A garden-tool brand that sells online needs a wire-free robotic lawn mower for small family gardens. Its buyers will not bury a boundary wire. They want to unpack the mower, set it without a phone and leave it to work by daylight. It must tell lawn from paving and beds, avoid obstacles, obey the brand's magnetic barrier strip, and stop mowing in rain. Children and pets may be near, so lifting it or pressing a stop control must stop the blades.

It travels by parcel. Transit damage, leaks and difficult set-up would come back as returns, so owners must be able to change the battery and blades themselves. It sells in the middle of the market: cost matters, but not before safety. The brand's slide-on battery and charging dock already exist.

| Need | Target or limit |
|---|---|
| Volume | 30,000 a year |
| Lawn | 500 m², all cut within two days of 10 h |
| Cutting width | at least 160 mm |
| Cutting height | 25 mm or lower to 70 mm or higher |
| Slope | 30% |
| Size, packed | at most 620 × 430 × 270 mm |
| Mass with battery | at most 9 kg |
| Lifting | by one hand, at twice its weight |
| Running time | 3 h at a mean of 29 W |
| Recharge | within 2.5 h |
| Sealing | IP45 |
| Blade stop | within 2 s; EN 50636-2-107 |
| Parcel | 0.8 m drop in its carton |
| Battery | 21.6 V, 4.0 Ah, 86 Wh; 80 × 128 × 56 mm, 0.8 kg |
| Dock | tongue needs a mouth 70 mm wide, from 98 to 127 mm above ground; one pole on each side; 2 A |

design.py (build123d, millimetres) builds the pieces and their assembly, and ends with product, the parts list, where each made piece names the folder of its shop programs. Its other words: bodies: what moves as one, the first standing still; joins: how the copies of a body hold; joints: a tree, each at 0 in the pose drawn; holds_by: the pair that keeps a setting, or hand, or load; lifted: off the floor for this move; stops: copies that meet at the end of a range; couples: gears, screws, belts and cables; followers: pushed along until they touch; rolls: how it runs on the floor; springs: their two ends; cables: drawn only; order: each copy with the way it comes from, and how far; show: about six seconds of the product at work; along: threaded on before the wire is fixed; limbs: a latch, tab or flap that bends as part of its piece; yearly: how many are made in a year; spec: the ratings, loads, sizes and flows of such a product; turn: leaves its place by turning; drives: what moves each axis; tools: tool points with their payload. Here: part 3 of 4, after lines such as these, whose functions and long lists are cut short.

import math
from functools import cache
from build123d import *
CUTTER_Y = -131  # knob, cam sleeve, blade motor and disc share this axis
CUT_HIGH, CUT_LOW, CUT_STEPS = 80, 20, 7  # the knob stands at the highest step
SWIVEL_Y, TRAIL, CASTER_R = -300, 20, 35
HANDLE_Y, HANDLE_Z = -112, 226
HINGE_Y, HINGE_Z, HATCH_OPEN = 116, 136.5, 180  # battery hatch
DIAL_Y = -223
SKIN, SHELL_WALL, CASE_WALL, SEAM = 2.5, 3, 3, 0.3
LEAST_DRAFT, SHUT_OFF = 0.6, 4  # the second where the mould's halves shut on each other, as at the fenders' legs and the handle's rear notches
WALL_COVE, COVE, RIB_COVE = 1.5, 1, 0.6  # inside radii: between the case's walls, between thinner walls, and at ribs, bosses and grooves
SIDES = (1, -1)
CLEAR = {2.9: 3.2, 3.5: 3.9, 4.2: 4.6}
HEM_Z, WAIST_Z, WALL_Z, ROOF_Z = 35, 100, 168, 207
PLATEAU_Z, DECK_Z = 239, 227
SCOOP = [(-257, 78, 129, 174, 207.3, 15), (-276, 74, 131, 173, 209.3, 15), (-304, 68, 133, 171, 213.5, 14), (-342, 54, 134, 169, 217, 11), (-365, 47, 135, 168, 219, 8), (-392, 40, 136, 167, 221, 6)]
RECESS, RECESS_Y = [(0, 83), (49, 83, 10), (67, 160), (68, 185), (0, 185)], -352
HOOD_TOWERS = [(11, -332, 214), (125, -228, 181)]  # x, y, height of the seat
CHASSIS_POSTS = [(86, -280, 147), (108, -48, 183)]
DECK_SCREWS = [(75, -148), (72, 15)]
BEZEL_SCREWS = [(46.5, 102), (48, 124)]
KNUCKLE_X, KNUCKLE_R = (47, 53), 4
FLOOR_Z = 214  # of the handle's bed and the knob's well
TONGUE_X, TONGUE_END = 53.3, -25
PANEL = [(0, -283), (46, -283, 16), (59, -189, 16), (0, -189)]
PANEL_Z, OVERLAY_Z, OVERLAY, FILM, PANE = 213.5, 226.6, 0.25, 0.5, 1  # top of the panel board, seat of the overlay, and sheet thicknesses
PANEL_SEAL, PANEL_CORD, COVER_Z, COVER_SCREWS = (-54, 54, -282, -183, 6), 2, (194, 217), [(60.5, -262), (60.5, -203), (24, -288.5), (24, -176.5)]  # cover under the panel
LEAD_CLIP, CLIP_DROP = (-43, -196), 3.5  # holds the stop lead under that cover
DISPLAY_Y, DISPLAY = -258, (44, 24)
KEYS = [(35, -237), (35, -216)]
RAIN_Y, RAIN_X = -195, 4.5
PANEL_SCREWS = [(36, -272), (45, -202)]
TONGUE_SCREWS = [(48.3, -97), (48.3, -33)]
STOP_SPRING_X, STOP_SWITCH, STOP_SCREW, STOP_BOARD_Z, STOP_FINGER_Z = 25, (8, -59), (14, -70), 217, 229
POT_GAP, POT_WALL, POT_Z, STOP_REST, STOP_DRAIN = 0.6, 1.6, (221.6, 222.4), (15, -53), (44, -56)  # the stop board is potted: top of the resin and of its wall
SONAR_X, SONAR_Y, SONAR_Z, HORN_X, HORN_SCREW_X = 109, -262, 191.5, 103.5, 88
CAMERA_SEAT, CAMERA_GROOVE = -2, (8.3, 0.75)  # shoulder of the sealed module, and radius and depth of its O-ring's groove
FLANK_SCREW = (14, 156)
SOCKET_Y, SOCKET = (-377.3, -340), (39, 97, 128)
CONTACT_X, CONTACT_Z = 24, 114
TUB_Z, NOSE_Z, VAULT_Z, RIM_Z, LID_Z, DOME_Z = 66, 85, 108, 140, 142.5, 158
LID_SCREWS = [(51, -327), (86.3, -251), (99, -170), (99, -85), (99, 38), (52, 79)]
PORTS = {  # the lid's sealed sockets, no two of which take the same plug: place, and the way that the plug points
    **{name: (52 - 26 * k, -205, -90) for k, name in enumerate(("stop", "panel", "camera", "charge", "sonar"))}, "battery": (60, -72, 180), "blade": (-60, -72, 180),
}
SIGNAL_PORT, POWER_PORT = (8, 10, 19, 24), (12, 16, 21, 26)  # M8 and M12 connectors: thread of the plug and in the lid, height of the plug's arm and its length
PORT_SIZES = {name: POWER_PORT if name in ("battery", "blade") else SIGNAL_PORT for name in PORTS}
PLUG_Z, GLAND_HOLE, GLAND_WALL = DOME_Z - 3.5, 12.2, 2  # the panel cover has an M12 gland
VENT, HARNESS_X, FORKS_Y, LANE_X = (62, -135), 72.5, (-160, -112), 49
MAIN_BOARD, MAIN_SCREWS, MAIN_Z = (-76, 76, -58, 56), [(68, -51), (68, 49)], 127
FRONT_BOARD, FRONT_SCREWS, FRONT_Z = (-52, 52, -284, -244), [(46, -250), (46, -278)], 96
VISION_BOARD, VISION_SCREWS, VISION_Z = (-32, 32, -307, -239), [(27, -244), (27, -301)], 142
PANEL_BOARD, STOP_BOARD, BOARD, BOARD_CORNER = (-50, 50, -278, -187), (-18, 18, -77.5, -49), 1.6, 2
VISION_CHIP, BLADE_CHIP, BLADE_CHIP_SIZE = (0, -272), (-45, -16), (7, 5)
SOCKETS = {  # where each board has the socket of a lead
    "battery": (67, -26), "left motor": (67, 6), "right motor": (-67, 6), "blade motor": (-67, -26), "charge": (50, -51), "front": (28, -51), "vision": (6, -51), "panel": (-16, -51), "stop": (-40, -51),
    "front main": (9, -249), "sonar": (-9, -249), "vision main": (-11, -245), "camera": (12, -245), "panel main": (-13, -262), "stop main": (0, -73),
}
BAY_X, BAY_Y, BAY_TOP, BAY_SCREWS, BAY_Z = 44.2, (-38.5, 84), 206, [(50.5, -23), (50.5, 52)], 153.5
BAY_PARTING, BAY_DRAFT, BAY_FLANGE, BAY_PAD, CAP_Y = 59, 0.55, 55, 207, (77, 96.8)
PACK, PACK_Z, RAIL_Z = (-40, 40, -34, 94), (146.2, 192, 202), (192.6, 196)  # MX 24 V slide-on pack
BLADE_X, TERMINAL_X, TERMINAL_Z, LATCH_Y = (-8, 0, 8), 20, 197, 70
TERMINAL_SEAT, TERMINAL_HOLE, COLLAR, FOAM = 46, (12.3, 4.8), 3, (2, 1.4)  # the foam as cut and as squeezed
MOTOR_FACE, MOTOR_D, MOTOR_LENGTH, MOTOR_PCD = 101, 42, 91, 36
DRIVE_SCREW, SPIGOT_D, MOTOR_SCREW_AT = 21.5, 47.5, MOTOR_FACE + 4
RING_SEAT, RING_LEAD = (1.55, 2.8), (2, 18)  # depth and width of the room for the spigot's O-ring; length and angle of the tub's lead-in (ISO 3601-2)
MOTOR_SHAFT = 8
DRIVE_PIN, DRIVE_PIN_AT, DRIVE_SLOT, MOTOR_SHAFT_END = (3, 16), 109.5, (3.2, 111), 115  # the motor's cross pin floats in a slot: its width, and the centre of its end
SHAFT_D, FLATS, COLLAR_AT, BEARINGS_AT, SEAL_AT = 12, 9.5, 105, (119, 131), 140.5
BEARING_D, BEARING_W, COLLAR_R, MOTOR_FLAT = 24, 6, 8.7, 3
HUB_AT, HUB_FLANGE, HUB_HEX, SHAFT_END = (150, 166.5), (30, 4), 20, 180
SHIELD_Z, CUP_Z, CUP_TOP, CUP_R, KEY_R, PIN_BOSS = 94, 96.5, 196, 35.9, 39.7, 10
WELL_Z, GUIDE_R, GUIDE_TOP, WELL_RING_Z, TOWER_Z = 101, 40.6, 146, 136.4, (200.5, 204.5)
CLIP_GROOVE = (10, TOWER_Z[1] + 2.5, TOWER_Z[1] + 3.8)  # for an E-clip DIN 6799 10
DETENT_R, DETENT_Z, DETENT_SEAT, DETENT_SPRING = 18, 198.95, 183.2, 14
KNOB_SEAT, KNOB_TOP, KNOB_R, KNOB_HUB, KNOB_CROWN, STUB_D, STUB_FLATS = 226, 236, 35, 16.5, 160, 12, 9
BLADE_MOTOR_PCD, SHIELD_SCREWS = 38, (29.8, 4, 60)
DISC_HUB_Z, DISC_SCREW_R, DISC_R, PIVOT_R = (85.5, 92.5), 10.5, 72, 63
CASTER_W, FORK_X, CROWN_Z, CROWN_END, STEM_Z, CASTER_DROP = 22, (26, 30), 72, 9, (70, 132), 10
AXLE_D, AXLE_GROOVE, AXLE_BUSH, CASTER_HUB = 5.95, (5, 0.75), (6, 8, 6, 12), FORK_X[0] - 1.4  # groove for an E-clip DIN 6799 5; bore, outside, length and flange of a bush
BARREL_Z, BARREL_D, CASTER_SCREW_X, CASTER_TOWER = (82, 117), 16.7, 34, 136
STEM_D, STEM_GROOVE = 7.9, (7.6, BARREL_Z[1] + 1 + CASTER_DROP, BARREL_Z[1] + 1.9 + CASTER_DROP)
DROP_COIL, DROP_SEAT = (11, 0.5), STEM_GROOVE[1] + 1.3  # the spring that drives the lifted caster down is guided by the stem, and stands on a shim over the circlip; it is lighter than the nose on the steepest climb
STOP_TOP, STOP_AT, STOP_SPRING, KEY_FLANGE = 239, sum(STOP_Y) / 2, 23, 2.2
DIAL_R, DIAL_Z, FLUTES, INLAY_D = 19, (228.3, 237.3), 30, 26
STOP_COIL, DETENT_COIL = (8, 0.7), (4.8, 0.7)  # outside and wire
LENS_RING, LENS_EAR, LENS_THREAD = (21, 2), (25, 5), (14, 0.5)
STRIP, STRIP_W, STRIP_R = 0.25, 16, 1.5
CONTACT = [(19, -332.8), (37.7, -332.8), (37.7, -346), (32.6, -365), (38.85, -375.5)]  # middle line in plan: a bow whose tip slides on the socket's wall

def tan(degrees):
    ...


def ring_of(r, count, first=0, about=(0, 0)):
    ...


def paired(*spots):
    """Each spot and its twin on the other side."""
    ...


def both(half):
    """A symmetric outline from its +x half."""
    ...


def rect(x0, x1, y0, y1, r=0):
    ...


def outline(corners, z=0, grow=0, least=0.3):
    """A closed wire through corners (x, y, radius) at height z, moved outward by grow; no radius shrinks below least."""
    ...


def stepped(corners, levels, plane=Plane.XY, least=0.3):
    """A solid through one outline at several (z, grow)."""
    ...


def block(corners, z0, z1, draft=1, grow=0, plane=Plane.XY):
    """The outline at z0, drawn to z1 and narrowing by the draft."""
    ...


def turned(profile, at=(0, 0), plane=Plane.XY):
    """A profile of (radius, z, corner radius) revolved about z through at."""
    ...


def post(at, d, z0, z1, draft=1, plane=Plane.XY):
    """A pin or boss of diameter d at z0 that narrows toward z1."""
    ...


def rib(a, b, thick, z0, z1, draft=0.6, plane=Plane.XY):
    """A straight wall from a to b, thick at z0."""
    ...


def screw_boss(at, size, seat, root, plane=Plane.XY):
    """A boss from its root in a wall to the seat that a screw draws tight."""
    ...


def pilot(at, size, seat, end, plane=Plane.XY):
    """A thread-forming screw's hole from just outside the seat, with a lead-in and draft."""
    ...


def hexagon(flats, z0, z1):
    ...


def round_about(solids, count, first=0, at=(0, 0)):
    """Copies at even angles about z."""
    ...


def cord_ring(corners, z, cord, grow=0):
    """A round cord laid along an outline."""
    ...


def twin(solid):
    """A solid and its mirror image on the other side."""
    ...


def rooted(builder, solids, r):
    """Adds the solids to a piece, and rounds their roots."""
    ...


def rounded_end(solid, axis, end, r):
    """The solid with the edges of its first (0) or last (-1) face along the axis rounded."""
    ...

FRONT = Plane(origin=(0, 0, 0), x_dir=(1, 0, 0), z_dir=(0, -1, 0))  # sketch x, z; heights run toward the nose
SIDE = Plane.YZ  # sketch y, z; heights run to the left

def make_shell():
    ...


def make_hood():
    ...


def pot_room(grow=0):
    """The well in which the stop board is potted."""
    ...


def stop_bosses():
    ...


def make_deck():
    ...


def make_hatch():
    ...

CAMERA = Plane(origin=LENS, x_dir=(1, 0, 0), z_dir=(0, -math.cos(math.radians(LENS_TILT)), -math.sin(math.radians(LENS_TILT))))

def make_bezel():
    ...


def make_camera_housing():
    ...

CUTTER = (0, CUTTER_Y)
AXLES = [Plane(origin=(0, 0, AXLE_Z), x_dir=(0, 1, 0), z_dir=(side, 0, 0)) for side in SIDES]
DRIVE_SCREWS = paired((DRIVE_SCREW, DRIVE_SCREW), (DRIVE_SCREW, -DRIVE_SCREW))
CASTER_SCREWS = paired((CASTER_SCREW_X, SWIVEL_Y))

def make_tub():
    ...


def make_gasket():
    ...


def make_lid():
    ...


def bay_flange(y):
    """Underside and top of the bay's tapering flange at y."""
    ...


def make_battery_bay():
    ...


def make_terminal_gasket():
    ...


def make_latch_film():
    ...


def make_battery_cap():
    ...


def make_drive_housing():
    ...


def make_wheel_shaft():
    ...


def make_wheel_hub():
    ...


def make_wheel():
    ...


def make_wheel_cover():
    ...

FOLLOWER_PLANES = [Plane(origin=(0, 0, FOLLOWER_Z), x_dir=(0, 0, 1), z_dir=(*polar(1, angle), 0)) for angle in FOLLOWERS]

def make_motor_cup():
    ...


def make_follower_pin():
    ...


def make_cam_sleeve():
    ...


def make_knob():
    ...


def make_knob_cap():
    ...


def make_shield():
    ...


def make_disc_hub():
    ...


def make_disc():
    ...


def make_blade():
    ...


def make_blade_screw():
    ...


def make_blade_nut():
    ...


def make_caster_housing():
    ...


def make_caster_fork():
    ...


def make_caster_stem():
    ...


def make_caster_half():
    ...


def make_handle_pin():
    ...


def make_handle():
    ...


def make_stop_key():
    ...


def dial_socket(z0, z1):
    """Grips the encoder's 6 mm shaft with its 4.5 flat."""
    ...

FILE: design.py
def make_dial():
    (low, top), r = DIAL_Z, DIAL_R
    with BuildPart() as dial:
        add(turned([(r, low), (r - 0.2, top - 1.5), (r - 1.7, top), (INLAY_D / 2 + 0.2, top), (INLAY_D / 2 + 0.2, top - FILM), (0, top - FILM), (0, low), (4.7, low), (4.9, top - 2.3, COVE), (r - 3, top - 2.3, COVE), (r - 2.8, low)]))
        add([*(post(at, 2.2, low - 1, top + 1, -1) for at in ring_of(r + 0.1, FLUTES)), dial_socket(low - 1, top - 2.3)], mode=Mode.SUBTRACT)
    return dial.part


def make_dial_inlay():
    with BuildPart() as inlay:
        with BuildSketch():
            Circle(INLAY_D / 2)
        extrude(amount=FILM)
    return inlay.part


def display_outline(grow=0):
    (w, h), y = DISPLAY, DISPLAY_Y
    return rect(-w / 2 - grow, w / 2 + grow, y - h / 2 - grow, y + h / 2 + grow, 1)


OVERLAY_HOLES = [((0, DIAL_Y), 12), *((at, 5.4) for at in paired((RAIN_X, RAIN_Y)))]


def make_overlay():
    with BuildPart() as overlay:
        add(block(both(PANEL), 0, OVERLAY, 0))
        add([block(display_outline(0.1), -1, 1, 0), *(post(at, d, -1, 1, 0) for at, d in OVERLAY_HOLES)], mode=Mode.SUBTRACT)
    return overlay.part


def make_display_window():
    with BuildPart() as window:
        add(block(display_outline(3), 0, PANE, 0))
    return window.part


def panel_cover_form(sink=0):
    """The cover under the panel board as one solid, sink under its outside."""
    floor, rim = COVER_Z
    with BuildPart() as form:
        add(block(rect(*PANEL_SEAL), rim + sink, floor + sink, 1, -0.5 - sink))
        fillet(form.edges().group_by(Axis.Z)[0], 4 - sink)
    return form.part


def panel_groove(grow=0):
    seal, floor, half = rect(*PANEL_SEAL), COVER_Z[1] - 0.8 * PANEL_CORD - grow, 1.25 + grow
    return block(seal, floor, COVER_Z[1] + 1, 0, half).cut(block(seal, floor - 1, COVER_Z[1] + 2, 0, -half))


def make_panel_cover():
    floor, rim = COVER_Z
    with BuildPart() as cover:
        add([panel_cover_form(), block(rect(*PANEL_SEAL), rim, rim - 3, 0, 2.6)])
        for x, y in paired(*COVER_SCREWS):
            root = (math.copysign(PANEL_SEAL[1], x), y) if abs(x) > PANEL_SEAL[1] else (x, min(max(y, PANEL_SEAL[2]), PANEL_SEAL[3]))
            add([rib(root, (x, y), 8, rim, rim - 3, 0), post((x, y), 8, rim, rim - 3, 0)])
        add([panel_cover_form(GLAND_WALL), panel_groove(), post(SOCKETS["panel main"], GLAND_HOLE, floor - 1, floor + 3, 0)], mode=Mode.SUBTRACT)
        add([post(at, CLEAR[2.9], rim - 4, rim + 1, 0) for at in paired(*COVER_SCREWS)], mode=Mode.SUBTRACT)
    return cover.part


def make_panel_gasket():
    return cord_ring(rect(*PANEL_SEAL), COVER_Z[1] - 0.4 * PANEL_CORD, PANEL_CORD)


ELECTRODE, ELECTRODE_SEAT = [(0, -17.2), (1.25, -17.2), (1.25, 0), (2.2, 0), (2.2, 0.8), (1.4, 1.6), (0, 1.6)], 1.2


def rain_electrodes():
    """The knurled electrodes, as they lie in the mould."""
    return twin(Pos(RAIN_X, 0, ELECTRODE_SEAT) * turned(ELECTRODE))


def make_rain_holder():
    with BuildPart() as holder:
        add(block(rect(-11, 11, -6, 6, 5.9), 0, 2.4, 8))
        add([post(at, 5, 0, -2.5) for at in paired((RAIN_X, 0))])  # locate it in the hood
        add([block(rect(-9, 9, -4, 4, 3.9), ELECTRODE_SEAT, 3, 0), *rain_electrodes()], mode=Mode.SUBTRACT)
    return holder.part


def make_rain_electrode():
    with BuildPart() as electrode:
        add(turned(ELECTRODE))
    return electrode.part


# ---------------------------------------------------------------- fittings of the nose
HORN_AT, HORN_DEPTH, HORN_THROAT, HORN_OVAL = SONAR_X - HORN_X, 11, 5, rect(-23, 23, -15.5, 15.5, 15)


def horn_funnel(grow=0):
    mouth, throat = rect(-20.5, 20.5, -13, 13, 12.5), rect(HORN_AT - 8.6, HORN_AT + 8.6, -8.6, 8.6, 8.2)
    return Solid.make_loft([outline(throat, HORN_THROAT - grow, grow / 2), outline(mouth, HORN_DEPTH + 0.01 - grow, grow / 2)], ruled=True)


def make_sensor_horn():
    oval, screw = HORN_OVAL, (HORN_SCREW_X - HORN_X, 0)
    with BuildPart() as room:
        add(block(oval, -1, HORN_DEPTH - 2.05, 1.5, -2))
        add(horn_funnel(2), mode=Mode.SUBTRACT)
        fillet(room.edges(Select.NEW), RIB_COVE)
        add(screw_boss(screw, 2.9, 0, HORN_DEPTH), mode=Mode.SUBTRACT)
    with BuildPart() as horn:
        add(stepped(oval, [(0, 0), (HORN_DEPTH - 1, -0.3), (HORN_DEPTH, -1.1)]))
        add(room.part, mode=Mode.SUBTRACT)
        add(post((HORN_AT, 0), 20, HORN_THROAT - 0.5, -6, 0.7))
        add([horn_funnel(), post((HORN_AT, 0), 16.35, -7, HORN_THROAT + 1, 0.6), pilot(screw, 2.9, 0, 7.6)], mode=Mode.SUBTRACT)
    return horn.part


def make_lens_ring():
    with BuildPart() as ring:
        with BuildSketch():
            Circle(LENS_RING[0] / 2)
            RectangleRounded(*LENS_EAR, LENS_EAR[1] / 2 - 0.3)
            Circle(LENS_THREAD[0] / 2, mode=Mode.SUBTRACT)
        extrude(amount=LENS_RING[1])
    return ring.part


def socket_room(grow=0):
    x, low, high = SOCKET
    return block(rect(-x, x, low, high, 2), -SOCKET_Y[0] + 1, -SOCKET_Y[1] + 2.3 - grow, 0.6, grow, FRONT)


def make_charging_socket():
    (x, low, high), (mouth, back), flange = SOCKET, SOCKET_Y, -RECESS_Y
    contacts = paired((CONTACT_X, CONTACT_Z))
    seat = -CONTACT[0][1] + STRIP / 2
    with BuildPart() as socket:
        add(stepped(rect(-x, x, low, high, 2), [(-back, 2.1), (flange, 2.3), (-mouth, 2)], FRONT))
        add(block(both([(0, low - 4), (50.4, low - 4, 2), (54.5, high + 4, 2), (0, high + 4)]), flange, flange + SKIN, 0, 0, FRONT))
        for face, r in ((flange, RIB_COVE), (flange + SKIN, COVE)):  # the smaller root clears the shell's opening
            fillet(socket.faces().filter_by_position(Axis.Y, -face - 0.01, -face + 0.01)[0].inner_wires()[0].edges(), r)
        rooted(socket, [screw_boss(at, 2.9, seat, -back + 1, FRONT) for at in contacts], RIB_COVE)
        add([rounded_end(socket_room(), Axis.Y, -1, COVE), *twin(block(rect(31.5, x - 0.5, CONTACT_Z - STRIP_W / 2 - 0.3, CONTACT_Z + STRIP_W / 2 + 0.3), -back - 1, -back + 4, 0, 0, FRONT))], mode=Mode.SUBTRACT)
        rooted(socket, block(rect(-1.2, 1.2, low - 1, high + 1), -back + 1, -back + 10, 1, 0, FRONT), RIB_COVE)  # keeps the dock's poles apart
        add([*(pilot(at, 2.9, seat, -back + 1.2, FRONT) for at in contacts), *(post(at, CLEAR[3.5], flange - 1, flange + 4, 0, FRONT) for at in paired(*BEZEL_SCREWS))], mode=Mode.SUBTRACT)
    return socket.part


def make_charging_contact():
    with BuildPart() as contact:
        with BuildSketch():
            with BuildLine():
                FilletPolyline(*CONTACT, radius=STRIP_R + STRIP / 2)
            trace(line_width=STRIP)
        extrude(amount=STRIP_W / 2, both=True)
        add(post((CONTACT_X, 0), CLEAR[2.9], 330, 335, 0, FRONT), mode=Mode.SUBTRACT)
    return contact.part


# ---------------------------------------------------------------- bare boards
STOP_SWITCHES = paired(STOP_SWITCH)
RAIN_HOLES = [(at, 3.7) for at in paired((RAIN_X, RAIN_Y))]


def bare_board(edges, holes):
    with BuildPart() as board:
        add(block(rect(*edges, BOARD_CORNER), 0, BOARD, 0))
        add([post(at, d, -1, 3, 0) for at, d in holes], mode=Mode.SUBTRACT)
    return board.part


def screw_holes(spots):
    return [(at, CLEAR[2.9]) for at in paired(*spots)]


def make_main_board():
    return bare_board(MAIN_BOARD, screw_holes(MAIN_SCREWS))


def make_front_board():
    return bare_board(FRONT_BOARD, screw_holes(FRONT_SCREWS))


def make_vision_board():
    return bare_board(VISION_BOARD, screw_holes(VISION_SCREWS))


def key_holes(x, y):
    return [((x + side * TACT_SWITCH_PX / 2, y + row * TACT_SWITCH_PY / 2), 1) for row in SIDES for side in SIDES]


def encoder_holes():
    return [*(((x, DIAL_Y + y), 1) for x, y in ROTARY_ENCODER_PINS), *((at, 2.4) for at in paired((ROTARY_ENCODER_LUG, DIAL_Y)))]


def make_panel_board():
    keys = [hole for at in paired(*KEYS) for hole in key_holes(*at)]
    return bare_board(PANEL_BOARD, [*screw_holes(PANEL_SCREWS), *keys, *encoder_holes(), *RAIN_HOLES])


def switch_holes(x, y):
    return [((x, y + along), 1.4) for along in SUB_MICROSWITCH_TX]


def make_stop_board():
    return bare_board(STOP_BOARD, screw_holes([STOP_SCREW]) + [hole for at in STOP_SWITCHES for hole in switch_holes(*at)])


def make_stop_potting(*sunk_parts):
    """Resin that covers the stop board, its joints and the end of its lead."""
    with BuildPart() as resin:
        add(pot_room() & block(rect(*STOP_BOARD), FLOOR_Z, POT_Z[0], 0, 2))
        add([*stop_bosses(), Pos(0, 0, STOP_BOARD_Z) * block(rect(*STOP_BOARD, BOARD_CORNER), 0, BOARD, 0), *sunk_parts], mode=Mode.SUBTRACT)
    return resin.solids().sort_by(SortBy.VOLUME)[-1]  # none gets into the sealed switches


# ---------------------------------------------------------------- catalogue units
ROTARY_ENCODER_W = 12  # body width
ROTARY_ENCODER_DEEP = 13.2  # body length, across the rows of pins
ROTARY_ENCODER_H = 6.5  # from the board to the seat behind the panel
ROTARY_ENCODER_BUSH = 7  # plain bush's diameter
ROTARY_ENCODER_BUSH_L = 5  # bush's length
ROTARY_ENCODER_SHAFT = 6  # shaft's diameter
ROTARY_ENCODER_SHAFT_L = 15  # shaft's end above the seat
ROTARY_ENCODER_FLAT = 4.5  # shaft across its flat
ROTARY_ENCODER_FLAT_L = 7  # flat's length
ROTARY_ENCODER_PINS = [(-2.5, -7.5), (0, -7.5), (2.5, -7.5), (-2.5, 7), (2.5, 7)]  # pins' places: A, C, B, then the switch's two
ROTARY_ENCODER_LUG = 5.6  # holding lugs' distance from the axis, along x


def make_rotary_encoder_body():
    down = (Align.CENTER, Align.CENTER, Align.MAX)
    with BuildPart() as body:
        Box(ROTARY_ENCODER_W - 0.8, ROTARY_ENCODER_DEEP, ROTARY_ENCODER_H, align=down)
        chamfer(body.edges().filter_by(Axis.Z), 0.8)
        Box(ROTARY_ENCODER_W, 9, 1, align=down)  # the steel frame, folded down at both sides
        with Locations(*[(s * (ROTARY_ENCODER_W / 2 - 0.3), 0, 0) for s in (-1, 1)]):
            Box(0.6, 5, ROTARY_ENCODER_H - 1, align=down)
        with Locations(*[(s * ROTARY_ENCODER_LUG, 0, -ROTARY_ENCODER_H + 2) for s in (-1, 1)]):
            Box(0.6, 2.1, 5, align=down)  # lugs through the board
        for x, y in ROTARY_ENCODER_PINS:
            side = math.copysign(1, y)
            with Locations((x, y - side * 1.3, -ROTARY_ENCODER_H + 1.5)):
                Box(0.8, 3, 0.4)
            with Locations((x, y, -ROTARY_ENCODER_H + 1.7)):
                Box(0.8, 0.4, 5.2, align=down)
        Cylinder(ROTARY_ENCODER_BUSH / 2, ROTARY_ENCODER_BUSH_L, align=(Align.CENTER, Align.CENTER, Align.MIN))
        chamfer(body.edges().group_by(Axis.Z)[-1], 0.4)
        with Locations((0, 0, -3)):
            Cylinder(2.55, ROTARY_ENCODER_BUSH_L + 3, align=(Align.CENTER, Align.CENTER, Align.MIN), mode=Mode.SUBTRACT)
    return body.part


def make_rotary_encoder_shaft():
    up, shoulder = (Align.CENTER, Align.CENTER, Align.MIN), ROTARY_ENCODER_BUSH_L + 0.55
    with BuildPart() as shaft:
        with Locations((0, 0, -2.4)):
            Cylinder(2.5, shoulder + 3, align=up)  # the neck that runs in the bush
        with Locations((0, 0, shoulder)):
            Cylinder(ROTARY_ENCODER_SHAFT / 2, ROTARY_ENCODER_SHAFT_L - shoulder, align=up)
        chamfer(shaft.edges().group_by(Axis.Z)[-1], 0.5)
        with Locations((0, ROTARY_ENCODER_FLAT - ROTARY_ENCODER_SHAFT / 2, ROTARY_ENCODER_SHAFT_L - ROTARY_ENCODER_FLAT_L)):
            Box(ROTARY_ENCODER_SHAFT, ROTARY_ENCODER_SHAFT, ROTARY_ENCODER_FLAT_L, align=(Align.CENTER, Align.MIN, Align.MIN), mode=Mode.SUBTRACT)
    return shaft.part


TACT_SWITCH_W = 6  # body, both ways
TACT_SWITCH_H = 13  # height of the button's top over the board
TACT_SWITCH_HB = 3.5  # height of the body over the board
TACT_SWITCH_BUTTON = 3.5  # button diameter
TACT_SWITCH_RIM = 13  # height of the button's round part; below H if a square head for a cap stands on it
TACT_SWITCH_SQ = 0.0  # side of the square head, 0 if none
TACT_SWITCH_PX = 6.5  # terminals apart along x, middle of hole or pad
TACT_SWITCH_PY = 4.5  # terminals apart along y
TACT_SWITCH_LEG = 0.7  # terminal width
TACT_SWITCH_PIN = 3.5  # terminal length below the board's top, 0 for surface mount
TACT_SWITCH_SPAN = 7  # width over the terminals


def make_tact_switch_body():
    side, pin = TACT_SWITCH_W / 2, TACT_SWITCH_PX / 2
    leg = [(side - 0.3, 1), (side - 0.3, 1.3), (side + 0.7, 1.3), (side + 0.7, 0.3), (TACT_SWITCH_SPAN / 2, 0.3), (TACT_SWITCH_SPAN / 2, 0), (side + 0.4, 0), (side + 0.4, 1)]
    if TACT_SWITCH_PIN:  # kinked, so that it holds in the board until it is soldered
        leg = [(side - 0.3, 1), (side - 0.3, 1.3), (pin + 0.15, 1.3), (pin + 0.15, 0), (TACT_SWITCH_SPAN / 2, -1), (pin + 0.15, -2), (pin + 0.1, -TACT_SWITCH_PIN),
               (pin - 0.1, -TACT_SWITCH_PIN), (pin - 0.15, -2), (TACT_SWITCH_SPAN / 2 - 0.3, -1), (pin - 0.15, 0), (pin - 0.15, 1)]
    with BuildPart() as body:
        with Locations((0, 0, (TACT_SWITCH_HB - 0.4) / 2)):
            Box(TACT_SWITCH_W, TACT_SWITCH_W, TACT_SWITCH_HB - 0.4)
        with Locations((0, 0, TACT_SWITCH_HB - 0.2)):
            Box(TACT_SWITCH_W - 0.3, TACT_SWITCH_W - 0.3, 0.4)  # the steel cover
        with Locations(*[(s * 0.38 * TACT_SWITCH_W, t * 0.38 * TACT_SWITCH_W, TACT_SWITCH_HB + 0.1) for s in (-1, 1) for t in (-1, 1)]):
            Cylinder(0.07 * TACT_SWITCH_W, 0.2)  # the pegs that rivet it on
        with Locations((0, 0, TACT_SWITCH_HB)):
            Cylinder(TACT_SWITCH_BUTTON / 2 + 0.1, 2.6, mode=Mode.SUBTRACT)
        for y in (-TACT_SWITCH_PY / 2, TACT_SWITCH_PY / 2):
            with BuildSketch(Plane.XZ.offset(y)):
                with BuildLine():
                    Polyline(*leg, close=True)
                make_face()
                mirror(about=Plane.YZ)
            extrude(amount=TACT_SWITCH_LEG / 2, both=True)
    return body.part


def make_tact_switch_button():
    with BuildPart() as button:
        with Locations((0, 0, TACT_SWITCH_HB - 0.8)):
            Cylinder(TACT_SWITCH_BUTTON / 2, TACT_SWITCH_RIM - TACT_SWITCH_HB + 0.8, align=(Align.CENTER, Align.CENTER, Align.MIN))
        chamfer(button.faces().sort_by(Axis.Z)[-1].edges(), 0.15)
        if TACT_SWITCH_SQ:
            with Locations((0, 0, (TACT_SWITCH_RIM + TACT_SWITCH_H) / 2)):
                Box(TACT_SWITCH_SQ, TACT_SWITCH_SQ, TACT_SWITCH_H - TACT_SWITCH_RIM)  # a cap presses onto it
    return button.part


SUB_MICROSWITCH_L = 12.8  # case length
SUB_MICROSWITCH_H = 6.5  # case height
SUB_MICROSWITCH_T = 5.8  # case thickness
SUB_MICROSWITCH_BELOW = 1.5  # mounting holes above the case's foot
SUB_MICROSWITCH_PITCH = 6.5  # between the mounting holes
SUB_MICROSWITCH_HOLE = 2  # mounting hole
SUB_MICROSWITCH_PX = -1  # plunger from the middle, along x
SUB_MICROSWITCH_PD = 1.6  # plunger diameter
SUB_MICROSWITCH_TX = [-5.08, 0, 5.08]  # terminals along x
SUB_MICROSWITCH_TERM_W = 1.2  # terminal width
SUB_MICROSWITCH_TERM_L = 3.5  # terminal length
SUB_MICROSWITCH_TERM_T = 0.5  # terminal thickness
SUB_MICROSWITCH_EYE = 0  # hole in the terminal, 0 for none
SUB_MICROSWITCH_FREE = 8.6  # actuator's top at rest, above the holes
SUB_MICROSWITCH_TRAVEL = 3.3  # it opens after 0.8


def make_sub_microswitch_case():
    top = SUB_MICROSWITCH_H - SUB_MICROSWITCH_BELOW
    with BuildPart() as case:
        with Locations((0, top - SUB_MICROSWITCH_H / 2, SUB_MICROSWITCH_T / 2)):
            Box(SUB_MICROSWITCH_L, SUB_MICROSWITCH_H, SUB_MICROSWITCH_T)
        chamfer(case.edges().filter_by(Axis.Z), 0.4)
        with Locations((-SUB_MICROSWITCH_PITCH / 2, 0, SUB_MICROSWITCH_T / 2), (SUB_MICROSWITCH_PITCH / 2, 0, SUB_MICROSWITCH_T / 2)):
            Cylinder(SUB_MICROSWITCH_HOLE / 2, SUB_MICROSWITCH_T, mode=Mode.SUBTRACT)
        with Locations(Location((SUB_MICROSWITCH_PX, top - 2, SUB_MICROSWITCH_T / 2), (90, 0, 0))):
            Cylinder(SUB_MICROSWITCH_PD / 2 + 0.05, 5, mode=Mode.SUBTRACT)  # the plunger's guide
        with BuildSketch(Plane.XY.offset(SUB_MICROSWITCH_T - 1.2)):
            with Locations((0, top - SUB_MICROSWITCH_H / 2)):
                Rectangle(SUB_MICROSWITCH_L, SUB_MICROSWITCH_H)
                Rectangle(SUB_MICROSWITCH_L - 0.4, SUB_MICROSWITCH_H - 0.4, mode=Mode.SUBTRACT)
        extrude(amount=0.15, mode=Mode.SUBTRACT)  # joint of case and cover
    return case.part


def make_sub_microswitch_plunger():
    foot = SUB_MICROSWITCH_H - SUB_MICROSWITCH_BELOW - 1.2
    with BuildPart() as plunger:
        with Locations(Location((SUB_MICROSWITCH_PX, (SUB_MICROSWITCH_FREE + foot) / 2, SUB_MICROSWITCH_T / 2), (90, 0, 0))):
            Cylinder(SUB_MICROSWITCH_PD / 2, SUB_MICROSWITCH_FREE - foot)
        fillet(plunger.edges().group_by(Axis.Y)[-1], SUB_MICROSWITCH_PD / 5)
    return plunger.part


def make_sub_microswitch_terminals():
    with BuildPart() as tabs:
        with Locations(*[(x, -SUB_MICROSWITCH_BELOW - SUB_MICROSWITCH_TERM_L / 2, SUB_MICROSWITCH_T / 2) for x in SUB_MICROSWITCH_TX]):
            Box(SUB_MICROSWITCH_TERM_T, SUB_MICROSWITCH_TERM_L, SUB_MICROSWITCH_TERM_W)
        if SUB_MICROSWITCH_EYE:
            with Locations(*[Location((x, -SUB_MICROSWITCH_BELOW - SUB_MICROSWITCH_TERM_L + 2.2, SUB_MICROSWITCH_T / 2), (0, 90, 0)) for x in SUB_MICROSWITCH_TX]):
                Cylinder(SUB_MICROSWITCH_EYE / 2, 2, mode=Mode.SUBTRACT)
    return tabs.part


# ---------------------------------------------------------------- springs and bought parts, drawn simply
def lathe_part(profile):
    with BuildPart() as part:
        add(turned(profile))
    return part.part


def tube_part(inner, outer, length):
    return lathe_part(rect(inner / 2, outer / 2, 0, length))


def make_stop_spring():
    outer, wire = STOP_COIL
    return tube_part(outer - 2 * wire, outer, STOP_SPRING)


def make_detent_spring():
    outer, wire = DETENT_COIL
    return tube_part(outer - 2 * wire, outer, DETENT_SPRING)


def make_drop_spring():
    outer, wire = DROP_COIL
    return tube_part(outer - 2 * wire, outer, CASTER_TOWER - DROP_SEAT)


def pan_screw(d, length, head, high, point):
    with BuildPart() as screw:
        add(turned([(0, -length), (0.1 * d if point else 0.4 * d, -length), (d / 2, (0.8 if point else 0.12) * d - length), (d / 2, 0), (head / 2, 0), (head / 2, high, 0.5 * high), (0, high)]))
        add(round_about([block(rect(-0.27 * head, 0.27 * head, -0.4, 0.4), 0.35 * high, high + 1, 0)], 2) + [block(rect(-0.4, 0.4, -0.27 * head, 0.27 * head), 0.35 * high, high + 1, 0)], mode=Mode.SUBTRACT)
    return screw.part


def tapping_screw(d, length):
    return pan_screw(d, length, 1.9 * d, 0.83 * d, True)


def dowel(d, length):
    return lathe_part([(0, 0), (0.4 * d, 0), (d / 2, 0.1 * d), (d / 2, length - 0.1 * d), (0.4 * d, length), (0, length)])


def spring_pin(d, length):
    """Its coils close as it enters a hole of d; they are drawn as one wall"""
    r, bore = d / 2 + 0.04, 0.28 * d
    return lathe_part([(bore, 0), (r - 0.15, 0), (r, 0.9), (r, length - 0.9), (r - 0.15, length), (bore, length)])


def o_ring(bore, cord):
    with BuildPart() as ring:
        Torus((bore + cord) / 2, cord / 2)
    return ring.part


def circlip(groove, thick, width, lug):
    with BuildPart() as ring:
        with BuildSketch():
            with Locations((0, 0.2 * width)):
                Circle(groove / 2 + 0.8 * width)
            with Locations((0, -groove / 2 - lug / 2 + 1)):
                RectangleRounded(8.6, lug + 1, 1)
            Circle(groove / 2, mode=Mode.SUBTRACT)
            Rectangle(2.6, groove + lug, align=(Align.CENTER, Align.MAX), mode=Mode.SUBTRACT)
            with Locations(*paired((2.8, -groove / 2 - lug / 2 + 0.3))):
                Circle(0.7, mode=Mode.SUBTRACT)
        extrude(amount=thick)
    return ring.part


def e_clip(groove, outside, thick):
    with BuildPart() as clip:
        with BuildSketch():
            Circle(outside / 2)
            Circle(groove / 2, mode=Mode.SUBTRACT)
            Rectangle(outside, 0.85 * groove, align=(Align.MIN, Align.CENTER), mode=Mode.SUBTRACT)
        extrude(amount=thick)
    return clip.part


def flanged_bush(bore, outside, length, flange):
    r = outside / 2
    return lathe_part([(bore / 2 + 0.02, 1 - length), (r - 0.4, 1 - length), (r, 1.8 - length), (r, 0), (flange / 2, 0), (flange / 2, 1), (bore / 2 + 0.02, 1)])


def make_caster_axle():
    r, x, (groove, wide) = AXLE_D / 2, FORK_X[1], AXLE_GROOVE
    return lathe_part([(0, x + 2), (4.5, x + 2), (5, x + 1.5), (5, x), (r, x), (r, -x), (groove / 2, -x), (groove / 2, -x - wide), (r, -x - wide), (r, -x - 2), (r - 0.5, -x - 2.5), (0, -x - 2.5)])


def make_lock_nut():
    with BuildPart() as nut:
        add([block(ring_of(7.5, 6), 0, 6.8, 0), post((0, 0), 12.2, 6.8, 9.2, 20)])
        add(post((0, 0), 8, -1, 10, 0), mode=Mode.SUBTRACT)
    return nut.part


def thin_nut(d, flats, thick):
    with BuildPart() as nut:
        add(hexagon(flats, 0, thick))
        add(post((0, 0), d, -1, thick + 1, 0), mode=Mode.SUBTRACT)
    return nut.part


def make_gland():
    with BuildPart() as gland:
        add([turned([(0, -7), (5.3, -7), (6, -6.3), (6, 0), (7.4, 0), (7.4, 1), (6.2, 1), (6.2, 13), (7.2, 13), (7.2, 21, 3), (0, 21)]), hexagon(15, 1, 5), hexagon(15, 6, 13.4)])
        add(turned([(0, -8), (3.9, -8), (3.9, 5), (2.55, 5), (2.55, 22), (0, 22)]), mode=Mode.SUBTRACT)
    return gland.part


def make_lead_clip():
    with BuildPart() as clip:
        add([block(rect(-6.5, 6.5, -6.5, 6.5, 1), 0, 1.5, 0), block(rect(-3.2, 3.2, 1, CLIP_DROP + 3, 1), -4, 4, 0, 0, FRONT)])
        add([post((0, CLIP_DROP), 3.6, -7, 7, 0, FRONT), block(rect(-1.2, 1.2, -5, 5), CLIP_DROP, 9, 0)], mode=Mode.SUBTRACT)
    return clip.part


def make_port(size):
    ring, r = size[0] / 2, size[1] / 2
    return lathe_part([(0, -15), (r - 2.8, -15), (r - 2.8, -12), (r, -12), (r, 0), (r + 1.5, 0), (r + 1.5, 2.6), (r + 1.1, 3), (ring, 3), (ring, -4), (0, -4)])


def make_plug(size):
    d, _, bend, arm = size
    r, grip = d / 2, d / 4 + 4.25
    with BuildPart() as plug:
        add(turned([(0, 0), (r - 0.4, 0), (r, 0.4), (r, 6.5), (r + 1, 6.5), (r + 1, 11), (grip, 11), (grip, bend + grip, 3), (0, bend + grip)]))
        add(post((0, bend), 2 * grip - 1.5, 0, arm, 0, SIDE))
    return plug.part


def make_ball():
    with BuildPart() as ball:
        Sphere(2.5)
    return ball.part


def make_gear_motor_case():
    r, back = MOTOR_D / 2, MOTOR_FACE - MOTOR_LENGTH
    with BuildPart() as case:
        add(turned([(0, back), (r - 2, back), (r - 0.5, back + 1.5), (r - 0.5, MOTOR_FACE - 44), (r, MOTOR_FACE - 44), (r, MOTOR_FACE), (12.45, MOTOR_FACE), (12.45, MOTOR_FACE + 2), (4.05, MOTOR_FACE + 2), (4.05, MOTOR_FACE - 10), (0, MOTOR_FACE - 10)]))
        add([post(at, 3, MOTOR_FACE - 7, MOTOR_FACE + 1, 0) for at in ring_of(MOTOR_PCD / 2, 4)], mode=Mode.SUBTRACT)
    return case.part


def make_gear_motor_output():
    with BuildPart() as shaft:
        add(post((0, 0), MOTOR_SHAFT - 0.02, MOTOR_FACE - 9.5, MOTOR_SHAFT_END, 0))
        add(post((0, DRIVE_PIN_AT), DRIVE_PIN[0], -5, 5, 0, SIDE), mode=Mode.SUBTRACT)
    return shaft.part


def make_blade_motor_shaft():
    low, high = DISC_HUB_Z
    with BuildPart() as shaft:
        add(post((0, 0), MOTOR_SHAFT - 0.02, low - 1.5, CUP_Z + 22.5, 0))
        add(block(rect(MOTOR_FLAT, 5, -5, 5), low + 1, high - 1, 0), mode=Mode.SUBTRACT)
    return shaft.part


def make_blade_motor_case():
    face = CUP_Z + 3
    with BuildPart() as case:
        add(turned([(4.05, face - 2), (9, face - 2), (9, face), (24, face), (24, face + 58), (22, face + 60), (0, face + 60), (0, face + 20), (4.05, face + 20)]))
        add([post(at, 3, face - 1, face + 7, 0) for at in ring_of(BLADE_MOTOR_PCD / 2, 4, 45)], mode=Mode.SUBTRACT)
    return case.part


def make_battery_pack():
    (x0, x1, front, rear), (low, shoulder, top) = PACK, PACK_Z
    with BuildPart() as pack:
        add(block(rect(x0, x1, low, shoulder, 5), -rear, -front, 0, 0, FRONT))
        chamfer(pack.faces().sort_by(Axis.Y)[-1].edges(), 3)
        add([block(rect(-20.6, 20.6, front, rear - 4), shoulder, top, 0), block(rect(-24.5, 24.5, front + 3, 50), RAIL_Z[1] + 0.3, top, 0)])
        add([block(rect(x - 0.4, x + 0.4, front - 1, front + 17), TERMINAL_Z - 3.7, top + 1, 0) for x in BLADE_X], mode=Mode.SUBTRACT)
        add(block(rect(-12.2, 12.2, LATCH_Y - 3.7, rear), top - 9, top + 1, 0), mode=Mode.SUBTRACT)
    return pack.part


def make_pack_latch():
    rear, top = PACK[3], PACK_Z[2]
    with BuildPart() as latch:
        add(block(rect(-12, 12, LATCH_Y - 3.5, rear - 0.5, 1), top - 5.8, top, 0))
        add(block([(LATCH_Y - 3.5, top), (LATCH_Y + 3, top), (LATCH_Y + 3, top + 4.4), (LATCH_Y + 1.5, top + 4.4)], -7.5, 7.5, 0, 0, SIDE))
    return latch.part

def make_terminal_block():
    z = TERMINAL_Z
    with BuildPart() as terminal:
        add([block(rect(-24.5, 24.5, z - 8.5, z + 8.5, 3), TERMINAL_SEAT, TERMINAL_SEAT + 2, 0, 0, FRONT), block(rect(-12, 12, z - 4.5, z + 4.5), 35, 52, 0, 0, FRONT)])
        add([block(rect(x - 0.4, x + 0.4, z - 3.5, z + 3.5), 19, 35, 0, 0, FRONT) for x in BLADE_X])
        add([post(at, CLEAR[2.9], 45, 50, 0, FRONT) for at in paired((TERMINAL_X, z))], mode=Mode.SUBTRACT)
    return terminal.part


def make_camera():
    seat, (groove, depth) = CAMERA_SEAT, CAMERA_GROOVE
    with BuildPart() as camera:
        add(turned([(0, -17), (3, -17), (3, -9), (9.2, -9), (9.2, seat), (groove, seat), (groove, seat - depth), (7, seat - depth), (7, 2.6), (5.1, 2.6), (5.1, 1.6), (0, 1.6)]))
        add(block(rect(-10, 10, -10, 10, 1.5), -13, -9, 0))
    return camera.part


def make_display():
    with BuildPart() as display:
        add([block(display_outline(), DECK_Z - 4, OVERLAY_Z - PANE - 0.3, 0), block(display_outline(3), DECK_Z - 8, DECK_Z - SKIN - 0.2, 0)])
        add([block(rect(-5.1, 5.1, DISPLAY_Y - 14, DISPLAY_Y - 11.5), PANEL_Z, DECK_Z - 8, 0), *(post(at, 4, PANEL_Z, DECK_Z - 8, 0) for at in paired((21, DISPLAY_Y + 11)))])
    return display.part


def make_chip(w, h):
    with BuildPart() as chip:
        add(block(rect(-w / 2, w / 2, -h / 2, h / 2), 0, 1, 0))
    return chip.part


def make_heat_sink(side, high, fins):
    half, pitch = side / 2, (side - 1.2) / (fins - 1)
    with BuildPart() as sink:
        add([block(rect(-half, half, -half, half), 0, 2, 0), *(block(rect(x, x + 1.2, -half, half), 2, high, 0) for x in (pitch * k - half for k in range(fins)))])
    return sink.part


def facing(x, y, z, way=(0, 0, 1), x_dir=None):
    """A place whose z points that way."""
    return Location(Plane(origin=(x, y, z), x_dir=x_dir or ((0, 1, 0) if way[0] else (1, 0, 0)), z_dir=way))


UP, DOWN, AHEAD, ASTERN = (0, 0, 1), (0, 0, -1), (0, -1, 0), (0, 1, 0)
PIVOTS = ring_of(PIVOT_R, 3, 30, CUTTER)

if __name__ == "__main__":
    here, cutter, swivel = Location(), Pos(*CUTTER), Pos(0, SWIVEL_Y)
    axles = [Location(plane) for plane in AXLES]
    board_screw, case_screw, post_screw, contact_screw = tapping_screw(2.9, 9.5), tapping_screw(3.5, 12), tapping_screw(4.2, 13), tapping_screw(2.9, 8)
    bezel_screw = tapping_screw(3.5, 16)
    motor_screw, set_screw = pan_screw(3, 8, 5.6, 2.4, False), lathe_part([(0, -6), (1.55, -6), (2, -5.5), (2, 0), (1, 0), (1, -2.3), (0, -2.3)])
    gear_motor, gear_output, drive_housing, wheel_shaft = make_gear_motor_case(), make_gear_motor_output(), make_drive_housing(), make_wheel_shaft()
    inner_ring, outer_ring, shaft_clip, drive_ring, screw_ring = tube_part(SHAFT_D, 15.8, BEARING_W), tube_part(15.9, BEARING_D, BEARING_W), circlip(11.5, 1, 1.8, 3.3), o_ring(47, 2), o_ring(3.5, 1)
    shaft_seal = lathe_part([(6, 0), (12.2, 0), (12.2, 7), (10.6, 7), (10.6, 2), (8, 2), (8, 5.5), (6, 5.5)])
    wheel_hub, wheel_washer, wheel_nut = make_wheel_hub(), tube_part(8.4, 24, 2), make_lock_nut()
    blade, blade_screw, blade_nut, caster_half = make_blade(), make_blade_screw(), make_blade_nut(), make_caster_half()
    bush, axle_bush, drive_pin, follower = flanged_bush(8, 10, 10, 15), flanged_bush(*AXLE_BUSH), spring_pin(*DRIVE_PIN), make_follower_pin()
    caster_axle, gland = facing(0, SWIVEL_Y + TRAIL, CASTER_R, (1, 0, 0)), facing(*SOCKETS["panel main"], COVER_Z[0], DOWN)
    seats = {name: Pos(x, y, DOME_Z) * Rot(0, 0, way) for name, (x, y, way) in PORTS.items()}
    plugs = {name: seat * Pos(0, 0, PLUG_Z - DOME_Z) for name, seat in seats.items()}
    signal_port, signal_plug, signal_nut = make_port(SIGNAL_PORT), make_plug(SIGNAL_PORT), thin_nut(10, 12, 2.5)
    power_port, power_plug, power_nut = make_port(POWER_PORT), make_plug(POWER_PORT), thin_nut(16, 19, 2.5)
    receptacle = lathe_part([(0, -5.5), (1.8, -5.5), (1.8, 0), (2.2, 0), (2.2, 0.8), (1.6, 0.8), (1.25, 0.4), (1.25, -5), (0, -5)])
    horn, transducer, contact, electrode = make_sensor_horn(), lathe_part(rect(0, 8, HORN_THROAT - 12, HORN_THROAT)), make_charging_contact(), make_rain_electrode()
    horns = [facing(side * HORN_X, SCOOP[0][0], SONAR_Z, AHEAD, (side, 0, 0)) for side in SIDES]
    handle_pin, wave_washer, hatch_pin = make_handle_pin(), tube_part(6.4, 12, 0.5), dowel(3, 18)
    key_switch, key_button, stop_spring = make_tact_switch_body(), make_tact_switch_button(), make_stop_spring()
    stop_switch, plunger, terminals = make_sub_microswitch_case(), make_sub_microswitch_plunger(), make_sub_microswitch_terminals()
    stop_top, encoder = STOP_BOARD_Z + BOARD, Pos(0, DIAL_Y, PANEL_Z + ROTARY_ENCODER_H)
    switches = [facing(x - SUB_MICROSWITCH_T / 2, y, stop_top + SUB_MICROSWITCH_BELOW, (1, 0, 0)) for x, y in STOP_SWITCHES]
    stop_screws = [Pos(*at, stop_top) * board_screw for at in paired(STOP_SCREW)]
    potting = make_stop_potting(*stop_screws, *(place * part for place in switches for part in (stop_switch, terminals)))
    assembly = Compound(children=[
        here * make_tub(),  # Tub-1
        here * make_gasket(),  # Gasket-1
        here * make_lid(),  # Lid-1
        Pos(*CUTTER, WELL_RING_Z) * o_ring(84, 2),  # Well ring-1
        *[Pos(*at, LID_Z) * case_screw for at in paired(*LID_SCREWS)],  # Lid screw
        seats["stop"] * signal_port,  # Stop socket-1
        plugs["stop"] * signal_plug,  # Stop plug-1
        seats["panel"] * signal_port,  # Panel socket-1
        plugs["panel"] * signal_plug,  # Panel plug-1
        seats["camera"] * signal_port,  # Camera socket-1
        plugs["camera"] * signal_plug,  # Camera plug-1
        seats["charge"] * signal_port,  # Charge socket-1
        plugs["charge"] * signal_plug,  # Charge plug-1
        seats["sonar"] * signal_port,  # Sonar socket-1
        plugs["sonar"] * signal_plug,  # Sonar plug-1
        seats["battery"] * power_port,  # Battery socket-1
        plugs["battery"] * power_plug,  # Battery plug-1
        seats["blade"] * power_port,  # Blade socket-1
        plugs["blade"] * power_plug,  # Blade plug-1
        *[seat * Pos(0, 0, -CASE_WALL - 2.5) * signal_nut for name, seat in seats.items() if PORT_SIZES[name] == SIGNAL_PORT],  # Lid socket nut
        *[seat * Pos(0, 0, -CASE_WALL - 2.5) * power_nut for name, seat in seats.items() if PORT_SIZES[name] == POWER_PORT],  # Power socket nut
        Pos(*VENT, DOME_Z) * lathe_part([(0, 2.5), (5, 2.5, 1), (5, 0), (3.2, 0), (3.2, -CASE_WALL), (3.6, -CASE_WALL), (2.6, -5.5), (1.5, -5.5), (1.5, 1), (0, 1)]),  # Vent plug-1
        here * make_shell(),  # Shell-1
        *[facing(x, y, seat - SHELL_WALL, DOWN) * post_screw for x, y, seat in paired(*CHASSIS_POSTS)],  # Post screw
        here * make_hood(),  # Hood-1
        *[facing(x, y, seat - SHELL_WALL, DOWN) * case_screw for x, y, seat in paired(*HOOD_TOWERS)],  # Hood screw
        here * make_deck(),  # Deck-1
        *[facing(*at, ROOF_Z - SHELL_WALL, DOWN) * post_screw for at in paired(*DECK_SCREWS)],  # Deck screw
        *[facing(*at, FLOOR_Z - SKIN, DOWN) * case_screw for at in paired(*TONGUE_SCREWS)],  # Tongue screw
        here * make_hatch(),  # Hatch-1
        *[facing(side * (KNUCKLE_X[1] - 18), HINGE_Y, HINGE_Z, (side, 0, 0)) * hatch_pin for side in SIDES],  # Hatch pin
        # nose
        here * make_bezel(),  # Bezel-1
        *[facing(x, RECESS_Y + SHELL_WALL + (z - CONTACT_Z + 2) * tan(LEAST_DRAFT), z, ASTERN) * bezel_screw for x, z in paired(*BEZEL_SCREWS)],  # Bezel screw
        here * make_camera_housing(),  # Camera housing-1
        *[facing(x, -368.5, z, ASTERN) * board_screw for x, z in paired(FLANK_SCREW)],  # Housing screw
        Location(CAMERA) * make_camera(),  # Camera-1
        Location(CAMERA) * Pos(0, 0, CAMERA_SEAT - CAMERA_GROOVE[1] / 2) * o_ring(14, 1),  # Camera ring-1
        Location(CAMERA) * lathe_part([(0, 1.6), (5, 1.6), (5, 2.7), (3, 3.4), (0, 3.7)]),  # Lens window-1
        Location(CAMERA) * make_lens_ring(),  # Lens ring-1
        here * make_charging_socket(),  # Charging socket-1
        *[Pos(0, 0, CONTACT_Z) * Rot(0, turn, 0) * contact for turn in (0, 180)],  # Charging contact
        *[facing(x, CONTACT[0][1] + STRIP / 2, z, ASTERN) * contact_screw for x, z in paired((CONTACT_X, CONTACT_Z))],  # Contact screw
        *[place * horn for place in horns],  # Sensor horn
        *[place * Pos(HORN_AT, 0) * transducer for place in horns],  # Transducer
        *[facing(side * HORN_SCREW_X, SCOOP[0][0] + SKIN, SONAR_Z, ASTERN) * board_screw for side in SIDES],  # Horn screw
        # control panel
        Pos(0, 0, PANEL_Z - BOARD) * make_panel_board(),  # Panel board-1
        *[facing(*at, PANEL_Z - BOARD, DOWN) * board_screw for at in paired(*PANEL_SCREWS)],  # Panel screw
        here * make_display(),  # Display-1
        *[Pos(*at, PANEL_Z) * key_switch for at in paired(*KEYS)],  # Key switch
        *[Pos(*at, PANEL_Z) * key_button for at in paired(*KEYS)],  # Key button
        encoder * make_rotary_encoder_body(),  # Encoder body-1
        encoder * make_rotary_encoder_shaft(),  # Encoder shaft-1
        encoder * Pos(0, 0, 1.5) * o_ring(7, 1.5),  # Encoder ring-1
        here * make_panel_gasket(),  # Panel gasket-1
        here * make_panel_cover(),  # Panel cover-1
        *[facing(*at, COVER_Z[1] - 3, DOWN) * board_screw for at in paired(*COVER_SCREWS)],  # Cover screw
        gland * make_gland(),  # Gland-1
        gland * Pos(0, 0, -GLAND_WALL - 5) * thin_nut(12, 18, 5),  # Gland nut-1
        facing(*LEAD_CLIP, COVER_Z[0], DOWN) * make_lead_clip(),  # Lead clip-1
        Pos(0, DIAL_Y) * make_dial(),  # Dial-1
        Pos(0, DIAL_Y, DIAL_Z[1] - FILM) * make_dial_inlay(),  # Dial inlay-1
        Pos(0, 0, OVERLAY_Z) * make_overlay(),  # Overlay-1
        Pos(0, 0, OVERLAY_Z - PANE) * make_display_window(),  # Display window-1
        Pos(0, RAIN_Y, OVERLAY_Z + OVERLAY) * make_rain_holder(),  # Rain holder-1
        *[Pos(*at, OVERLAY_Z + OVERLAY + ELECTRODE_SEAT) * electrode for at in paired((RAIN_X, RAIN_Y))],  # Rain electrode
        *[Pos(*at, PANEL_Z) * receptacle for at in paired((RAIN_X, RAIN_Y))],  # Pin receptacle
        # stop key and handle
        here * make_stop_key(),  # Stop key-1
        *[Pos(*at, FLOOR_Z) * stop_spring for at in paired((STOP_SPRING_X, STOP_AT))],  # Stop spring
        Pos(0, 0, STOP_BOARD_Z) * make_stop_board(),  # Stop board-1
        *[here * screw for screw in stop_screws],  # Stop board screw
        *[place * stop_switch for place in switches],  # Stop switch
        *[place * plunger for place in switches],  # Stop plunger
        *[place * terminals for place in switches],  # Stop terminals
        here * potting,  # Stop potting-1
        Pos(0, HANDLE_Y, HANDLE_Z) * make_handle(),  # Handle-1
        *[facing(0, HANDLE_Y, HANDLE_Z, (side, 0, 0)) * handle_pin for side in SIDES],  # Handle pin
        *[facing(side * (TONGUE_X + 0.2), HANDLE_Y, HANDLE_Z, (side, 0, 0)) * wave_washer for side in SIDES],  # Wave washer
        # boards and battery
        Pos(0, 0, MAIN_Z) * make_main_board(),  # Main board-1
        *[Pos(*at, MAIN_Z + BOARD) * board_screw for at in paired(*MAIN_SCREWS)],  # Main board screw
        Pos(*BLADE_CHIP, MAIN_Z + BOARD) * make_chip(*BLADE_CHIP_SIZE),  # Blade driver-1
        Pos(*BLADE_CHIP, MAIN_Z + BOARD + 1) * make_heat_sink(14, 8, 5),  # Driver heat sink-1
        Pos(0, 0, FRONT_Z) * make_front_board(),  # Front board-1
        *[Pos(*at, FRONT_Z + BOARD) * board_screw for at in paired(*FRONT_SCREWS)],  # Front board screw
        Pos(0, 0, VISION_Z) * Rot(0, 180, 0) * make_vision_board(),  # Vision board-1
        *[facing(*at, VISION_Z - BOARD, DOWN) * board_screw for at in paired(*VISION_SCREWS)],  # Vision board screw
        facing(*VISION_CHIP, VISION_Z - BOARD, DOWN) * make_chip(12, 12),  # Vision processor-1
        facing(*VISION_CHIP, VISION_Z - BOARD - 1, DOWN) * make_heat_sink(25, 10, 8),  # Heat sink-1
        here * make_battery_bay(),  # Battery bay-1
        *[Pos(*at, bay_flange(at[1] + 2)[1]) * case_screw for at in paired(*BAY_SCREWS)],  # Bay screw
        Pos(0, LATCH_Y - 0.5, BAY_PAD) * make_latch_film(),  # Latch film-1
        facing(0, -TERMINAL_SEAT, TERMINAL_Z, ASTERN) * make_terminal_gasket(),  # Terminal gasket-1
        here * make_terminal_block(),  # Terminal block-1
        *[facing(x, -TERMINAL_SEAT - 2, z, AHEAD) * board_screw for x, z in paired((TERMINAL_X, TERMINAL_Z))],  # Terminal screw
        here * make_battery_pack(),  # Battery-1
        here * make_pack_latch(),  # Battery latch-1
        here * make_battery_cap(),  # Battery cap-1
        # wheel drives
        *[axle * gear_motor for axle in axles],  # Gear motor
        *[axle * gear_output for axle in axles],  # Gear motor output
        *[axle * drive_housing for axle in axles],  # Drive housing
        *[axle * Pos(0, 0, MOTOR_FACE - RING_LEAD[0] - RING_SEAT[1] / 2) * drive_ring for axle in axles],  # Drive ring
        *[axle * Pos(*at, MOTOR_SCREW_AT) * motor_screw for axle in axles for at in ring_of(MOTOR_PCD / 2, 4)],  # Gear motor screw
        *[axle * Pos(*at, MOTOR_FACE + 0.4) * screw_ring for axle in axles for at in ring_of(MOTOR_PCD / 2, 4)],  # Screw ring
        *[axle * Pos(*at, MOTOR_FACE + 3) * case_screw for axle in axles for at in DRIVE_SCREWS],  # Drive screw
        *[axle * wheel_shaft for axle in axles],  # Wheel shaft
        *[axle * facing(-DRIVE_PIN[1] / 2, 0, DRIVE_PIN_AT, (1, 0, 0)) * drive_pin for axle in axles],  # Drive pin
        *[axle * Pos(0, 0, at) * inner_ring for axle in axles for at in BEARINGS_AT],  # Bearing inner ring
        *[axle * Pos(0, 0, at) * outer_ring for axle in axles for at in BEARINGS_AT],  # Bearing outer ring
        *[axle * Pos(0, 0, BEARINGS_AT[1] + BEARING_W + 0.05) * shaft_clip for axle in axles],  # Wheel circlip
        *[axle * facing(0, 0, SEAL_AT + 7, DOWN) * shaft_seal for axle in axles],  # Shaft seal
        *[axle * wheel_hub for axle in axles],  # Wheel hub
        *[axle * make_wheel() for axle in axles],  # Wheel
        *[axle * Pos(0, 0, HUB_AT[1]) * wheel_washer for axle in axles],  # Wheel washer
        *[axle * Pos(0, 0, HUB_AT[1] + 2) * wheel_nut for axle in axles],  # Wheel nut
        *[axle * make_wheel_cover() for axle in axles],  # Wheel cover
        # cutter
        cutter * make_motor_cup(),  # Motor cup-1
        *[cutter * Location(plane) * follower for plane in FOLLOWER_PLANES],  # Follower pin
        cutter * make_blade_motor_case(),  # Blade motor-1
        cutter * make_blade_motor_shaft(),  # Blade motor shaft-1
        *[facing(*at, CUP_Z, DOWN) * motor_screw for at in ring_of(BLADE_MOTOR_PCD / 2, 4, 45, CUTTER)],  # Blade motor screw
        cutter * make_shield(),  # Shield-1
        *[facing(*at, SHIELD_Z, DOWN) * case_screw for at in ring_of(*SHIELD_SCREWS, CUTTER)],  # Shield screw
        cutter * make_disc_hub(),  # Disc hub-1
        cutter * facing(MOTOR_FLAT + 6, 0, sum(DISC_HUB_Z) / 2, (1, 0, 0)) * set_screw,  # Set screw-1
        cutter * make_disc(),  # Disc-1
        *[facing(*at, DISC_HUB_Z[0] - SKIN, DOWN) * motor_screw for at in ring_of(DISC_SCREW_R, 3, 60, CUTTER)],  # Disc screw
        *[facing(*at, CUT_HIGH + 1, DOWN) * Rot(0, 0, 30) * blade_nut for at in PIVOTS],  # Blade nut
        *[Pos(*at, CUT_HIGH - 0.25) * Rot(0, 0, 30 + 120 * k) * blade for k, at in enumerate(PIVOTS)],  # Blade
        *[facing(*at, CUT_HIGH + 1, DOWN) * blade_screw for at in PIVOTS],  # Blade screw
        cutter * make_cam_sleeve(),  # Cam sleeve-1
        Pos(*CUTTER, TOWER_Z[1]) * tube_part(13, 24, 2.5),  # Sleeve washer-1
        Pos(*CUTTER, CLIP_GROOVE[1] + 0.05) * e_clip(CLIP_GROOVE[0], 20, 1.2),  # Sleeve circlip-1
        Pos(0, CUTTER_Y - DETENT_R, DETENT_SEAT) * make_detent_spring(),  # Detent spring-1
        Pos(0, CUTTER_Y - DETENT_R, DETENT_Z) * make_ball(),  # Detent ball-1
        cutter * make_knob(),  # Knob-1
        Pos(*CUTTER, KNOB_SEAT + SKIN) * case_screw,  # Knob screw-1
        Pos(*CUTTER, KNOB_TOP - 1.4) * make_knob_cap(),  # Knob cap-1
        # caster
        swivel * make_caster_housing(),  # Caster housing-1
        *[facing(*at, BARREL_Z[0], DOWN) * case_screw for at in CASTER_SCREWS],  # Caster screw
        *[facing(0, SWIVEL_Y, z, way) * bush for z, way in zip(BARREL_Z, (DOWN, UP))],  # Caster bush
        swivel * make_caster_fork(),  # Caster fork-1
        swivel * make_caster_stem(),  # Caster stem-1
        Pos(0, SWIVEL_Y, STEM_GROOVE[1]) * circlip(7.6, 0.8, 1.5, 3.2),  # Stem circlip-1
        Pos(0, SWIVEL_Y, DROP_SEAT - 0.5) * tube_part(8.1, 14, 0.5),  # Stem shim-1
        Pos(0, SWIVEL_Y, DROP_SEAT) * make_drop_spring(),  # Drop spring-1
        Pos(0, SWIVEL_Y, STEM_Z[1]) * lathe_part(rect(0, 3, 0, 3)),  # Lift magnet-1
        caster_axle * make_caster_axle(),  # Caster axle-1
        caster_axle * Pos(0, 0, -FORK_X[1] - 0.72) * e_clip(AXLE_GROOVE[0], 11, 0.7),  # Axle clip-1
        *[facing(side * CASTER_HUB, SWIVEL_Y + TRAIL, CASTER_R, (side, 0, 0)) * axle_bush for side in SIDES],  # Axle bush
        *[facing(0, SWIVEL_Y + TRAIL, CASTER_R, (side, 0, 0)) * caster_half for side in SIDES],  # Caster half
    ])


# ---------------------------------------------------------------- the product
def copies(name, count, first=1):
    return [f"{name}-{k}" for k in range(first, first + count)]


def made(name, material, finish, **more):
    return {name: {"folder": name.lower().replace(" ", "_"), "material": material, "finish": finish, **more}}


def unit(name, material, finish, grams, **more):
    return {"bought": name, "material": material, "finish": finish, "grams": grams, **more}


def thread(male, d, pitch, start, end):
    return {"male": male, "d": d, "pitch": pitch, "from": list(start), "to": list(end)}


def connector(name):
    """One of the lid's sockets, and the plug that it alone takes."""
    ring, mount = PORT_SIZES[name][:2]
    kind, pitch = f"M{ring}, {CODINGS[name]}, IP67", 0.75 if mount == 10 else 1.5
    return {
        f"{name.title()} socket": unit(f"sealed panel socket with sealing ring, {kind}", "brass, nickel plated", "nickel", 0.1 * ring**2, threads=[thread(True, mount, pitch, (0, 0, -12), (0, 0, 0)), thread(False, ring, 1, (0, 0, -4), (0, 0, 3))]),
        f"{name.title()} plug": unit(f"sealed angled cable plug with screw ring, {kind}", "pa66", BLACK, 0.1 * ring**2, threads=[thread(True, ring, 1, (0, 0, 0), (0, 0, 6.5))]),
    }
